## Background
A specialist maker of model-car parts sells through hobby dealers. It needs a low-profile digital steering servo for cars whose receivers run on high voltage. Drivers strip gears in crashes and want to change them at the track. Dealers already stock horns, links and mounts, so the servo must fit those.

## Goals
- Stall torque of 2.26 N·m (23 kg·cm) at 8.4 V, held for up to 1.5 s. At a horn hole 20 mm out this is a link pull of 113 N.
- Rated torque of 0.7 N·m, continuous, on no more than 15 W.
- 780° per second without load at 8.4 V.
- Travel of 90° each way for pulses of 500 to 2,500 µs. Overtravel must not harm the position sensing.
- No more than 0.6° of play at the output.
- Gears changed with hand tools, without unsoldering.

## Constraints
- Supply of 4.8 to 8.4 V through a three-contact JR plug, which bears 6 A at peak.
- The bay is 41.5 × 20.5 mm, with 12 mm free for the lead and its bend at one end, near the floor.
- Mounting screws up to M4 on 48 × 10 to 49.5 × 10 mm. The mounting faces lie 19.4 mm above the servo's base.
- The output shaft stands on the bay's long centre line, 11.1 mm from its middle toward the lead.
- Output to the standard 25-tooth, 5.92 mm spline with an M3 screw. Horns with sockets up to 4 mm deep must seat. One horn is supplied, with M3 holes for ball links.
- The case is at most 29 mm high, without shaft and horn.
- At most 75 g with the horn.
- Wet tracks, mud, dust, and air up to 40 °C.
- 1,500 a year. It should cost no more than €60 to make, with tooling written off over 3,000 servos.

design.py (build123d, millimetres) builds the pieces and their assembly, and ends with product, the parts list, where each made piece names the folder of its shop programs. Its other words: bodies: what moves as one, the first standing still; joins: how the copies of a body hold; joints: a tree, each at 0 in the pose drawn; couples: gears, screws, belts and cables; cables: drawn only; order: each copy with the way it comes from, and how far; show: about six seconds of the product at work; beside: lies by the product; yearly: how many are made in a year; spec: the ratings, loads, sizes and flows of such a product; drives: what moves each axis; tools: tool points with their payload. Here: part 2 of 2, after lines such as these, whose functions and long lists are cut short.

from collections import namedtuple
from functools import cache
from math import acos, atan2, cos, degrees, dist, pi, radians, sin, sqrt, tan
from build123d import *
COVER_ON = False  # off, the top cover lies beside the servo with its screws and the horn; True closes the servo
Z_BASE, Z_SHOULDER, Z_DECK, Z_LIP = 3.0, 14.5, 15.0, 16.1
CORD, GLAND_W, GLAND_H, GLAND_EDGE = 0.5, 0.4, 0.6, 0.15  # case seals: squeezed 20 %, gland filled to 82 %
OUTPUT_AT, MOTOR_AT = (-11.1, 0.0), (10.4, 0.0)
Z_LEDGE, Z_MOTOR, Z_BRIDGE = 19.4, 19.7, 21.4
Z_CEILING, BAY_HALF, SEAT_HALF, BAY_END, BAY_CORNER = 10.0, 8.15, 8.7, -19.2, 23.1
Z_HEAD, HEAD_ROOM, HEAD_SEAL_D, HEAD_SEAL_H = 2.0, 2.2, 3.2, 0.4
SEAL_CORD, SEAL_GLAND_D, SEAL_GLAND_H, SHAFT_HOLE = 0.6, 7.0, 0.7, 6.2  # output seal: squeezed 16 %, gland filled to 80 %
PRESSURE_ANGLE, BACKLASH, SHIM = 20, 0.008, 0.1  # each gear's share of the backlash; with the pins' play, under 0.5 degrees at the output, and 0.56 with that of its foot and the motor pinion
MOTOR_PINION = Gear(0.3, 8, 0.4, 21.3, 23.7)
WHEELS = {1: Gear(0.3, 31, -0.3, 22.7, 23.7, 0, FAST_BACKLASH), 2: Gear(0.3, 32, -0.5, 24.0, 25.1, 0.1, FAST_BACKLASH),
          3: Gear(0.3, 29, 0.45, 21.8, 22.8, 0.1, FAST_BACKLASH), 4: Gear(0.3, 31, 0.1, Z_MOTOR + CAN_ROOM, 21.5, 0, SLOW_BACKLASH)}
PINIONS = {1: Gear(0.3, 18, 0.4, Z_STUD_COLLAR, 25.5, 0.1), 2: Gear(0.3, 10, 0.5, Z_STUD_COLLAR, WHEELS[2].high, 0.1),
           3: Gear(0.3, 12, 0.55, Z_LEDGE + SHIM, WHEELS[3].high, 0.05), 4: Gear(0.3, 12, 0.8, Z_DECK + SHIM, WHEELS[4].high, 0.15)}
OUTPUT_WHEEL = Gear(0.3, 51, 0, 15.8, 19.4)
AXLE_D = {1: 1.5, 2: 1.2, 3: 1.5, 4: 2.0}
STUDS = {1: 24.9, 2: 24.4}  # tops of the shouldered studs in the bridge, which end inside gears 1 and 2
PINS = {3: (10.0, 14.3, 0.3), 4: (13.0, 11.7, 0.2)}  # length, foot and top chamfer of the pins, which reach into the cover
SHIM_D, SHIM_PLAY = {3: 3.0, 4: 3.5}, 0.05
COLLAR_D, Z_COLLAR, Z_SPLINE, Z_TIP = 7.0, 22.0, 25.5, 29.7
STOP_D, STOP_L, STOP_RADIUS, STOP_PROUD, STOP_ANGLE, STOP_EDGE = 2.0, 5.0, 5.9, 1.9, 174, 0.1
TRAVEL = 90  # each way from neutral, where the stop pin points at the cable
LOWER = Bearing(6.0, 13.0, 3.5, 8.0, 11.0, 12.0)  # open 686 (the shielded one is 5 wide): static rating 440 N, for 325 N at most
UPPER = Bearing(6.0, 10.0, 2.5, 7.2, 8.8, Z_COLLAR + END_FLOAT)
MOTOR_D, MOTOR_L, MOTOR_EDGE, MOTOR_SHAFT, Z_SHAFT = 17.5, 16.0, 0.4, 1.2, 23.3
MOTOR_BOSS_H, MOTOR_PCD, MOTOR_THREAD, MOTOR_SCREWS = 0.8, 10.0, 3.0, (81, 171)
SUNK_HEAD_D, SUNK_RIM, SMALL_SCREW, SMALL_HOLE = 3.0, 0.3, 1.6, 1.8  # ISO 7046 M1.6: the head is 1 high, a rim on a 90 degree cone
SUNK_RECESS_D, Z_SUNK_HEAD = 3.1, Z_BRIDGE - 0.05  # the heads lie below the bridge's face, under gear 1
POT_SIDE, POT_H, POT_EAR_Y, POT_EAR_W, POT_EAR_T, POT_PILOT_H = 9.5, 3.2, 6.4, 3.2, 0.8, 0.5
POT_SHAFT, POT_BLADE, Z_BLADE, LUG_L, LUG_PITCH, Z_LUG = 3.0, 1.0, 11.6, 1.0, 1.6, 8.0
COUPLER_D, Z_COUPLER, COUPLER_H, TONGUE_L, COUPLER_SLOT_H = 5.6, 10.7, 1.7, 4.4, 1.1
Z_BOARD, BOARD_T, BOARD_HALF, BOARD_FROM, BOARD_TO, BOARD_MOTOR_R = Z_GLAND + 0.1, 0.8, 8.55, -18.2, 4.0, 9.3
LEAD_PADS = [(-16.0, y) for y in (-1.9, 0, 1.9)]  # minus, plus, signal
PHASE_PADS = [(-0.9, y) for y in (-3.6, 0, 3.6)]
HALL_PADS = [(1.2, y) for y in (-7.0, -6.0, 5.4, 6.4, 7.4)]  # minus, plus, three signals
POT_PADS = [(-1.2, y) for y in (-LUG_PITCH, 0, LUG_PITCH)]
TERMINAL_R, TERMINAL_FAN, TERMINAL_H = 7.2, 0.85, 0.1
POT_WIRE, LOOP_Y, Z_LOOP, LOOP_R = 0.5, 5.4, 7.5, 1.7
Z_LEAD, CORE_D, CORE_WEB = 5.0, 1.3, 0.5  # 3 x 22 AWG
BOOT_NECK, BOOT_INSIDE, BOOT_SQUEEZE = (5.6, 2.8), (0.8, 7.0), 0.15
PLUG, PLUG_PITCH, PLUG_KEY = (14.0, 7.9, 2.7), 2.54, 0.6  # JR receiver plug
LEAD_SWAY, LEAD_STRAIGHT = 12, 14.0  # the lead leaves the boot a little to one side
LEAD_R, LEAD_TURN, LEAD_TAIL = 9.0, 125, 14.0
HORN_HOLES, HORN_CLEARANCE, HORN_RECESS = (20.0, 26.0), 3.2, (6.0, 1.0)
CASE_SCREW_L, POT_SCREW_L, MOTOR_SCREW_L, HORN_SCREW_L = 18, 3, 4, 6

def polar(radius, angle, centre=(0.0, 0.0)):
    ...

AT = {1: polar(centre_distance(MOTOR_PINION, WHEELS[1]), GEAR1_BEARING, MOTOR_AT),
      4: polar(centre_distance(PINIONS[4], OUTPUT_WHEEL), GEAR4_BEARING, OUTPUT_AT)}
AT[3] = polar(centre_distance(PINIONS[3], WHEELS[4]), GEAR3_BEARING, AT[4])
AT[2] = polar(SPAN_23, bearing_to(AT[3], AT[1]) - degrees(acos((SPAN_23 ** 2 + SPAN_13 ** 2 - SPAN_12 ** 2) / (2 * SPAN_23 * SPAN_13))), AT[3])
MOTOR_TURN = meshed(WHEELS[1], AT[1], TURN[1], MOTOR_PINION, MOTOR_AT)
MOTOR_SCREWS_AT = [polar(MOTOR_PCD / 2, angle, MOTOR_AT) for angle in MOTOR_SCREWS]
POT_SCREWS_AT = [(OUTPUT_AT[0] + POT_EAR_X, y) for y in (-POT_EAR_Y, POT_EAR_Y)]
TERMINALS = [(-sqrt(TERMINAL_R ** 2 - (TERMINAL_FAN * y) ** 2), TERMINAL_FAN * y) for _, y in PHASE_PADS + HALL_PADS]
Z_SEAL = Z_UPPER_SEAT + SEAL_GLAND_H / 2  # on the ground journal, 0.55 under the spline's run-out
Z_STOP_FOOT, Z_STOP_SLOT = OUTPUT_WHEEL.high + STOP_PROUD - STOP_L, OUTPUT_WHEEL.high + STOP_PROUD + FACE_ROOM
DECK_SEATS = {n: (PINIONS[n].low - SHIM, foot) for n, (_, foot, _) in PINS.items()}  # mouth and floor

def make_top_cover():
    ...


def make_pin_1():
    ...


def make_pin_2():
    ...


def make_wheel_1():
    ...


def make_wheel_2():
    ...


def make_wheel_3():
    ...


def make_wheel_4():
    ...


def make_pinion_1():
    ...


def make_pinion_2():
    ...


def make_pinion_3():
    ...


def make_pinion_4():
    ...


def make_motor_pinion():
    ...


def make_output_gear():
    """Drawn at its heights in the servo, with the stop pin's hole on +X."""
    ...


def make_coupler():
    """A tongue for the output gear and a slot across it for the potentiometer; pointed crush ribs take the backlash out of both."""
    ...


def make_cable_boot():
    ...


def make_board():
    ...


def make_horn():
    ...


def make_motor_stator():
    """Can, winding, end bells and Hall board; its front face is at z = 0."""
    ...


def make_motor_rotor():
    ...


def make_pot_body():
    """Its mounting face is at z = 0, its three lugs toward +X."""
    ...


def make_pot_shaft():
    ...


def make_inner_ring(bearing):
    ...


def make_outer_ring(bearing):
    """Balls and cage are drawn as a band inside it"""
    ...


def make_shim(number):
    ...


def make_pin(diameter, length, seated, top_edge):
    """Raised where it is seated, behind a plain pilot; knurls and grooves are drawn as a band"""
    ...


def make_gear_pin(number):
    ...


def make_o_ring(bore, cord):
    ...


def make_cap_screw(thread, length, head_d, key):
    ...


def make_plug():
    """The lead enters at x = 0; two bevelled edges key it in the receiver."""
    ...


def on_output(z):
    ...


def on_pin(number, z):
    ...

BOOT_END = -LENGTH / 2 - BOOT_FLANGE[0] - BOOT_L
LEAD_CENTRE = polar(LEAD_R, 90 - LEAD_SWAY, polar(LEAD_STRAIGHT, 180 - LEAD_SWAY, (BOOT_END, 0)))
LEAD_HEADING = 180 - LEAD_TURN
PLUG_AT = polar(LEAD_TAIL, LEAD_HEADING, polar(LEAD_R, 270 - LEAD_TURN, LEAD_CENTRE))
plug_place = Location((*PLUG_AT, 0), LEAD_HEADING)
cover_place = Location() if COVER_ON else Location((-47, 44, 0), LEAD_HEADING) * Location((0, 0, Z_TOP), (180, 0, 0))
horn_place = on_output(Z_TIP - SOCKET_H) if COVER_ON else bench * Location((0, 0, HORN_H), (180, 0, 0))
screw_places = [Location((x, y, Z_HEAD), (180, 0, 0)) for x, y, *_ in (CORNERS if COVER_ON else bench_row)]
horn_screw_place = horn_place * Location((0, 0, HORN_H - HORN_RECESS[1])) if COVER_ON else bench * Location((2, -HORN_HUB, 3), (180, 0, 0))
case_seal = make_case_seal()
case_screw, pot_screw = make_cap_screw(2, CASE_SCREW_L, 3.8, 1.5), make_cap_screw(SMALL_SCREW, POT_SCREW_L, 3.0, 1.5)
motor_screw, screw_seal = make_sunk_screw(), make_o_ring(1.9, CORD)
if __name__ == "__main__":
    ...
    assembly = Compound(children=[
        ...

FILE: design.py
        Location((0, 0, Z_SHOULDER + CORD / 2)) * case_seal,  # Case seal-2
        Location() * make_cable_boot(),  # Cable boot-1
        plug_place * make_plug(),  # Plug-1
        Location((0, 0, Z_BOARD)) * make_board(),  # Board-1
        Location((*MOTOR_AT, Z_MOTOR)) * make_motor_stator(),  # Motor stator-1
        Location((*MOTOR_AT, Z_MOTOR), MOTOR_TURN) * make_motor_rotor(),  # Motor rotor-1
        Location((*MOTOR_AT, MOTOR_PINION.low), MOTOR_TURN) * make_motor_pinion(),  # Motor pinion-1
        *[Location((x, y, Z_SUNK_HEAD)) * motor_screw for x, y in MOTOR_SCREWS_AT],  # Motor screw
        Location((*OUTPUT_AT, Z_CEILING)) * make_pot_body(),  # Pot body-1
        on_output(Z_CEILING) * make_pot_shaft(),  # Pot shaft-1
        *[Location((x, y, Z_CEILING - POT_EAR_T), (180, 0, 0)) * pot_screw for x, y in POT_SCREWS_AT],  # Pot screw
        on_output(Z_COUPLER) * make_coupler(),  # Coupler-1
        on_output(LOWER.low) * make_inner_ring(LOWER),  # Lower bearing inner ring-1
        on_output(LOWER.low) * make_outer_ring(LOWER),  # Lower bearing outer ring-1
        on_output(0) * make_output_gear(),  # Output gear-1
        on_output(Z_STOP_FOOT) * Location((STOP_RADIUS, 0, 0)) * make_pin(STOP_D, STOP_L, STOP_L - STOP_PROUD, STOP_EDGE),  # Stop pin-1
        on_pin(1, 0) * make_pin_1(),  # Pin 1-1
        on_pin(2, 0) * make_pin_2(),  # Pin 2-1
        on_pin(3, DECK_SEATS[3][1]) * make_gear_pin(3),  # Pin 3-1
        on_pin(4, DECK_SEATS[4][1]) * make_gear_pin(4),  # Pin 4-1
        on_pin(3, DECK_SEATS[3][0]) * make_shim(3),  # Middle shim-1
        on_pin(4, DECK_SEATS[4][0]) * make_shim(4),  # Large shim-1
        on_pin(1, WHEELS[1].low) * make_wheel_1(),  # Wheel 1-1
        on_pin(2, WHEELS[2].low) * make_wheel_2(),  # Wheel 2-1
        on_pin(3, WHEELS[3].low) * make_wheel_3(),  # Wheel 3-1
        on_pin(4, WHEELS[4].low) * make_wheel_4(),  # Wheel 4-1
        on_pin(1, PINIONS[1].low) * make_pinion_1(),  # Pinion 1-1
        on_pin(2, PINIONS[2].low) * make_pinion_2(),  # Pinion 2-1
        on_pin(3, PINIONS[3].low) * make_pinion_3(),  # Pinion 3-1
        on_pin(4, PINIONS[4].low) * make_pinion_4(),  # Pinion 4-1
        cover_place * make_top_cover(),  # Top cover-1
        cover_place * on_output(UPPER.low) * make_inner_ring(UPPER),  # Bearing inner ring-1
        cover_place * on_output(UPPER.low) * make_outer_ring(UPPER),  # Bearing outer ring-1
        cover_place * on_output(Z_SEAL) * make_o_ring(5.9, SEAL_CORD),  # Output seal-1
        *[place * case_screw for place in screw_places],  # Case screw
        *[place * Location((0, 0, -HEAD_SEAL_H / 2)) * screw_seal for place in screw_places],  # Screw seal
        horn_place * make_horn(),  # Horn-1
        horn_screw_place * make_cap_screw(3, HORN_SCREW_L, 5.5, 2.5),  # Horn screw-1
    ])


def made(folder, material, finish, **more):
    return {"folder": folder, "material": material, "finish": finish, **more}


def bought(name, material, finish, **more):
    return {"bought": name, "material": material, "finish": finish, **more}


def thread(d, pitch, at, start, end, male=False):
    return {"male": male, "d": d, "pitch": pitch, "from": [*at, start], "to": [*at, end]}


def hinge(name, at, z, **more):
    return {"name": name, "type": "hinge", "on": "case", "moves": name, "at": [*at, z], "axis": [0, 0, 1], **more}


def cable(d, finish, *points):
    return {"d": d, "finish": finish, "through": [["case", list(at), list(way)] for at, way in points]}


def lead_core(k):
    """One core, from its pad through the boot and round to the plug; k is -1, 0 or 1 across the lead."""
    y, low, out = k * CORE_D, PLUG[2] / 2, (*polar(1, LEAD_HEADING), 0)
    bend = [((*polar(LEAD_R - y, 270 - turn, LEAD_CENTRE), z), (*polar(1, 180 - turn), fall))
            for turn, z, fall in ((LEAD_SWAY, Z_LEAD - 0.4, -0.08), (LEAD_TURN / 2, (Z_LEAD + low) / 2, -0.18), (LEAD_TURN, low + 0.4, -0.08))]
    return cable(CORE_D, "dark grey plastic",
                 ((LEAD_PADS[1][0], 1.15 * y, Z_BOARD + BOARD_T + CORE_D / 2), (-1, 0, 0)), ((BAY_END + BOOT_INSIDE[0], y, Z_LEAD), (-1, 0, 0)),
                 ((BOOT_END, y, Z_LEAD), (-1, 0, 0)), *bend,
                 ((*polar(k * PLUG_PITCH, LEAD_HEADING - 90, PLUG_AT), low), out))


def motor_wire(d, colour, pad, terminal):
    end = (MOTOR_AT[0] + terminal[0], terminal[1], Z_MOTOR - MOTOR_L - TERMINAL_H - d / 2)
    return cable(d, colour + " plastic", ((*pad, Z_BOARD - d / 2), (1, 0, 0)), (end, (1, 0, 0)))


def pot_wire(colour, pad):
    """With a service loop, so that the board swings out of its seat for soldering."""
    (x, y), z = pad, Z_BOARD + BOARD_T + POT_WIRE / 2
    side, x_loop = (1 if y > 0 else -1), x + (-1.6 if y else 1.2)
    loop = [((x_loop - 0.5, side * LOOP_Y, Z_LOOP + LOOP_R), (0, side, 0)), ((x_loop, side * (LOOP_Y + LOOP_R), Z_LOOP), (0, 0, -1)),
            ((x_loop + 0.5, side * LOOP_Y, Z_LOOP - LOOP_R), (0, -side, 0))]
    landing = [((x, y, z), (0, -side, 0))] if y else [((x + LOOP_R, side * LOOP_R, z + 0.3), (0, -side, 0)), ((x, y, z), (-1, 0, 0))]
    return cable(POT_WIRE, colour + " plastic", ((OUTPUT_AT[0] + POT_SIDE / 2 + LUG_L, y, Z_LUG), (1, 0, 0)), *loop, *landing)


def put(*copies, way=1, travel=15):
    return {"put": list(copies), "from": [0, 0, way], "travel": travel}


def compound_gear(n):
    return {"group": f"gear {n}", "steps": [{"put": [f"Pinion {n}-1"]}, put(f"Wheel {n}-1", way=-1 if n == 1 else 1, travel=5)]}


def four(name):
    return [f"{name}-{k}" for k in range(1, 5)]


ALUMINIUM, GEAR_STEEL, PIN_STEEL = "aluminium 6061-T6", "case-hardening steel 16MnCr5", "bearing steel 100Cr6"
BLACK, BRIGHT = "#1b1c1e anodised", "#c8c7bf steel"  # the compound gears are tumbled bright, and their grease keeps the rust off
MOTOR = "brushless servo motor 17.5 x 16, 8.4 V, 15 W continuous, 3400 rpm/V, 1.28 ohm, 18 mN m at 6.5 A stall, with 3.3 V Hall sensors and D shaft"
POT = "servo potentiometer 5 kohm, 220 degrees, with mounting ears"
LOWER_BEARING, UPPER_BEARING = "ball bearing 686 6x13x3.5, open, greased", "ball bearing MR106 6x10x2.5, open, greased"
RATIO = OUTPUT_WHEEL.teeth / MOTOR_PINION.teeth
for number in WHEELS:
    RATIO *= WHEELS[number].teeth / PINIONS[number].teeth  # 219 : 1 in all
# 23 kg cm. The board can pass 5.9 A, or 16.6 mN m, enough for a train of 62 %; in fresh grease it passes 73 %, and needs 5 A.
STALL_TORQUE, MOTOR_RPM = 2.26, 28500
INTO_COVER = -1 if COVER_ON else 1
COVER_PARTS = ["Top cover-1", "Bearing outer ring-1", "Bearing inner ring-1", "Output seal-1"]
HORN_PARTS = ["Horn-1", "Horn screw-1"]
TOP_GEAR = {} if COVER_ON else {"lifts_off": True}  # with the cover off, gear 2 lifts off first and the others after it

product = {
    "name": "Digital high-voltage RC servo, low profile",
    "yearly": 1500,
    "pieces": {
        "Middle case": made("middle_case", ALUMINIUM, BLACK),
        "Bottom cover": made("bottom_cover", ALUMINIUM, BLACK),
        "Top cover": made("top_cover", ALUMINIUM, BLACK),
        "Horn": made("horn", ALUMINIUM, BLACK),
        "Output gear": made("output_gear", GEAR_STEEL, "nickel"),
        **{f"Wheel {n}": made(f"wheel_{n}", GEAR_STEEL, BRIGHT) for n in WHEELS},
        **{f"Pinion {n}": made(f"pinion_{n}", GEAR_STEEL, BRIGHT) for n in PINIONS},
        **{f"Pin {n}": made(f"pin_{n}", PIN_STEEL, "steel") for n in STUDS},
        "Motor pinion": made("motor_pinion", "brass C360", "brass"),
        "Coupler": made("coupler", "acetal (POM)", "white plastic"),
        "Cable boot": made("cable_boot", "rubber NBR", "black rubber"),
        "Insulator": made("insulator", "PET", "clear"),
        "Board": made("board", "FR4", "green plastic"),
        "Motor stator": bought(MOTOR, "steel", "nickel", grams=14,
                               threads=[thread(SMALL_SCREW, 0.35, polar(MOTOR_PCD / 2, MOTOR_SCREWS[0] + 90 * k), 0, -MOTOR_THREAD) for k in range(4)]),
        "Motor rotor": bought(MOTOR, "steel", "steel", grams=4),
        "Pot body": bought(POT, "PBT-GF30", "black plastic", grams=0.6),
        "Pot shaft": bought(POT, "brass", "brass", grams=0.3),
        "Lower bearing inner ring": bought(LOWER_BEARING, PIN_STEEL, "steel", grams=0.6),
        "Lower bearing outer ring": bought(LOWER_BEARING, PIN_STEEL, "steel", grams=1.3),
        "Bearing inner ring": bought(UPPER_BEARING, PIN_STEEL, "steel", grams=0.2),
        "Bearing outer ring": bought(UPPER_BEARING, PIN_STEEL, "steel", grams=0.4),
        **{f"Pin {n}": bought(f"knurled dowel pin {AXLE_D[n]:g} x {PINS[n][0]:g}, hardened and ground", PIN_STEEL, "steel") for n in PINS},
        # Softer than the wheel, so that the grooves' lips give and the thin rim beside the hole doesn't
        "Stop pin": bought(f"grooved pin {STOP_D:g} x {STOP_L:g}, half-length grooves, 40 HRC", "stainless steel 420", "stainless steel"),
        **{f"{size} shim": bought(f"shim washer {AXLE_D[n]:g} x {SHIM_D[n]:g} x {SHIM}", "stainless spring steel 301", "stainless steel")
           for size, n in (("Middle", 3), ("Large", 4))},
        "Case seal": bought("O-ring 34 x 0.5 NBR", "rubber NBR", "black rubber"),
        "Output seal": bought("O-ring 5.9 x 0.6 NBR", "rubber NBR", "black rubber"),
        "Screw seal": bought("O-ring 1.9 x 0.5 NBR", "rubber NBR", "black rubber"),
        "Case screw": {"bought": f"ISO4762 M2x{CASE_SCREW_L}", "finish": "stainless steel"},
        "Pot screw": {"bought": f"ISO4762 M1.6x{POT_SCREW_L}"},
        "Horn screw": {"bought": f"ISO4762 M3x{HORN_SCREW_L}", "finish": "stainless steel"},
        "Motor screw": bought(f"countersunk cross-recess screw ISO 7046 M1.6x{MOTOR_SCREW_L}", "steel", "blackened steel",
                              threads=[thread(SMALL_SCREW, 0.35, (0, 0), -1, -MOTOR_SCREW_L, male=True)]),
        "Plug": bought("JR servo plug, 3 gold contacts at 2.54 mm, 8.4 V, 6 A peak", "PA6", "black plastic", grams=0.5),
    },
    "bodies": {
        "case": ["Middle case-1"],
        "output": ["Output gear-1", "Stop pin-1", "Coupler-1", "Pot shaft-1", "Lower bearing inner ring-1",
                   *(["Bearing inner ring-1", *HORN_PARTS] if COVER_ON else [])],
        **{f"gear {n}": [f"Pinion {n}-1", f"Wheel {n}-1"] for n in WHEELS},
        "rotor": ["Motor rotor-1", "Motor pinion-1"],
    },
    "joins": [
        *[[f"Pinion {n}-1", f"Wheel {n}-1", "press"] for n in WHEELS],
        *[[f"Pin {n}-1", "Middle case-1", "press"] for n in AXLE_D],
        ["Motor pinion-1", "Motor rotor-1", "press"],  # a sliding fit: the flat drives it, and the cover keeps it on
        ["Stop pin-1", "Output gear-1", "press"],
        ["Coupler-1", "Output gear-1", "press"], ["Coupler-1", "Pot shaft-1", "press"],  # a push fit on crush ribs, parted by hand
        ["Lower bearing inner ring-1", "Output gear-1", "press"],  # a sliding fit, parted by hand
        ["Lower bearing outer ring-1", "Middle case-1", "press"], ["Bearing outer ring-1", "Top cover-1", "press"],
        ["Output seal-1", "Top cover-1", "press"],  # only squeezed into its gland
        ["Case seal-2", "Middle case-1", "press"],  # the O-rings are only stretched onto the lip and the screws' shanks
        *[[seal, screw, "press"] for seal, screw in zip(four("Screw seal"), four("Case screw"))],
        ["Board-1", "Middle case-1", "glue"], ["Insulator-1", "Bottom cover-1", "glue"],  # silicone on the ledges; adhesive film
    ],
    "joints": [
        hinge("output", OUTPUT_AT, Z_DECK, range=[180 - STOP_ANGLE - TRAVEL, 180 - STOP_ANGLE + TRAVEL]),
        *[hinge(f"gear {n}", AT[n], WHEELS[n].low, **(TOP_GEAR if n == 2 else {})) for n in (4, 3, 2, 1)],
        hinge("rotor", MOTOR_AT, Z_MOTOR),
    ],
    "couples": [
        {"follows": "gear 4", "drive": "output", "ratio": -OUTPUT_WHEEL.teeth / PINIONS[4].teeth, "between": ["Pinion 4-1", "Output gear-1"]},
        *[{"follows": f"gear {n}", "drive": f"gear {n + 1}", "ratio": -WHEELS[n + 1].teeth / PINIONS[n].teeth,
           "between": [f"Pinion {n}-1", f"Wheel {n + 1}-1"]} for n in (3, 2, 1)],
        {"follows": "rotor", "drive": "gear 1", "ratio": -WHEELS[1].teeth / MOTOR_PINION.teeth, "between": ["Motor pinion-1", "Wheel 1-1"]},
    ],
    "drives": [{"joint": "output", "by": ["Motor stator-1", "Motor rotor-1"], "rated": 0.7, "peak": STALL_TORQUE,
                "speed": round(6 * MOTOR_RPM / RATIO), "brake": False}],
    # The load is no weight, but a link's sideways pull of 113 N at stall, where the fitted horn has its inner hole
    "tools": [{"on": "Horn-1" if COVER_ON else "Output gear-1", "at": [*polar(HORN_HOLES[0], STOP_ANGLE, OUTPUT_AT), Z_TIP], "payload_kg": 11.5}],
    # Supply: 4.8 to 8.4 V from the receiver, 5.9 A at most, through the plug and the lead's plus and minus cores to the board.
    # Logic: 3.3 V, 30 mA from the board's regulator, for the controller, the Hall sensors and the potentiometer.
    # Motor: three 12 A half bridges on the board, which 3.3 V signals switch fully, and three phase wires.
    # Hall sensors: five wires to three controller inputs. Potentiometer: three wires, its wiper to the controller's ADC.
    # Command: 500 to 2500 us pulses on the lead's third core, held to 3.3 V by a resistor and a clamp diode.
    # Current: the bridges return through a 20 milliohm shunt. An amplifier on the 3.3 V rail passes 0.4 V an ampere to the controller's
    # comparator, which ends each pulse at the limit, in reversals too. The limit is trimmed on the test bench, between 5 and 5.9 A,
    # to give the stall torque and no more.
    # Heat: a thermistor on the board's edge is bonded to the motor's can. The controller lowers the limit to 2 A after 2 s of
    # overload (by the current squared, whether the output creeps or not), and opens the bridges at 85 C or when the pulses end.
    # There is no brake, fan, fuse or stop button. Resistors hold the bridges open in reset. A capacitor on each high side's gate
    # keeps it off while its low side pulses, and the controller waits 100 us after a high side before it starts that low side.
    "cables": [
        *[lead_core(k) for k in (-1, 0, 1)],
        *[motor_wire(0.8, colour, pad, end) for colour, pad, end in zip(("yellow", "blue", "orange"), PHASE_PADS, TERMINALS)],
        *[motor_wire(0.5, colour, pad, end) for colour, pad, end in zip(("black", "red", "white", "green", "grey"), HALL_PADS, TERMINALS[3:])],
        *[pot_wire(colour, pad) for colour, pad in zip(("red", "yellow", "black"), POT_PADS)],
    ],
    # Every screw goes in with medium thread locker. The lead is drawn through the boot, and lead and potentiometer are soldered
    # before the board is seated, the motor after it; of the wiring, only the plug is a step here
    "order": [
        {"put": ["Middle case-1"]},
        put(*[f"Pin {n}-1" for n in AXLE_D]),
        put("Lower bearing outer ring-1", "Lower bearing inner ring-1"),
        put("Motor stator-1", "Motor rotor-1", way=-1, travel=25),
        put("Motor screw-1", "Motor screw-2"),
        put("Pot body-1", "Pot shaft-1", way=-1),
        put("Pot screw-1", "Pot screw-2", way=-1),
        put("Cable boot-1", way=-1),
        put("Board-1", way=-1),
        put("Plug-1"),
        # The output and the motor pinion only slide in, so they wait until the case stands upright
        {"group": "output", "steps": [{"put": ["Output gear-1"]}, put("Stop pin-1"), put("Coupler-1", way=-1)]},
        put("@output"),
        put("Motor pinion-1"),
        # Grease, 0.2 g of synthetic (PAO, lithium soap, PTFE) NLGI 2 in all: on each pin and shim before its gear goes on,
        # on the teeth of each gear as it is fitted, and on the spline, the journal and the seals before the cover is closed
        put("Middle shim-1", "Large shim-1"),
        *[step for n in (4, 3, 1, 2) for step in (compound_gear(n), put(f"@gear {n}"))],
        put("Case seal-2"),
        {"group": "base", "steps": [{"put": ["Bottom cover-1"]}, put("Insulator-1"), put("Case seal-1")]},
        put("@base", way=-1),
        {"group": "cover", "steps": [{"put": ["Top cover-1"]}, put("Output seal-1", way=INTO_COVER),
                                     put("Bearing outer ring-1", "Bearing inner ring-1", way=INTO_COVER)]},
        put("@cover", travel=20),
        *[step for k in range(1, 5) for step in (
            {"group": f"screw {k}", "steps": [{"put": [f"Case screw-{k}"]}, put(f"Screw seal-{k}", travel=20)]},
            put(f"@screw {k}", way=INTO_COVER, travel=25))],
        put("Horn-1"),
        put("Horn screw-1"),
    ],
    "show": [{"move": {"output": 180 - STOP_ANGLE + angle}, "seconds": seconds} for angle, seconds in ((60, 1.2), (-60, 1.8), (TRAVEL, 2), (0, 1.2))],
    # While the servo is open, its screws stand on the bench, and only its seal holds the bottom cover on
    "beside": [] if COVER_ON else [*COVER_PARTS, *four("Case screw"), *four("Screw seal"), *HORN_PARTS],
    "spec": {
        "grams": 63 if COVER_ON else 47,
        "volts": 8.4,
        "watts": 15,  # at the rated torque, where the case reaches some 75 C; a stall takes up to 50 W, for 2 s
        "loads": [{"joint": "output", "newton_metres": STALL_TORQUE}],
    },
}
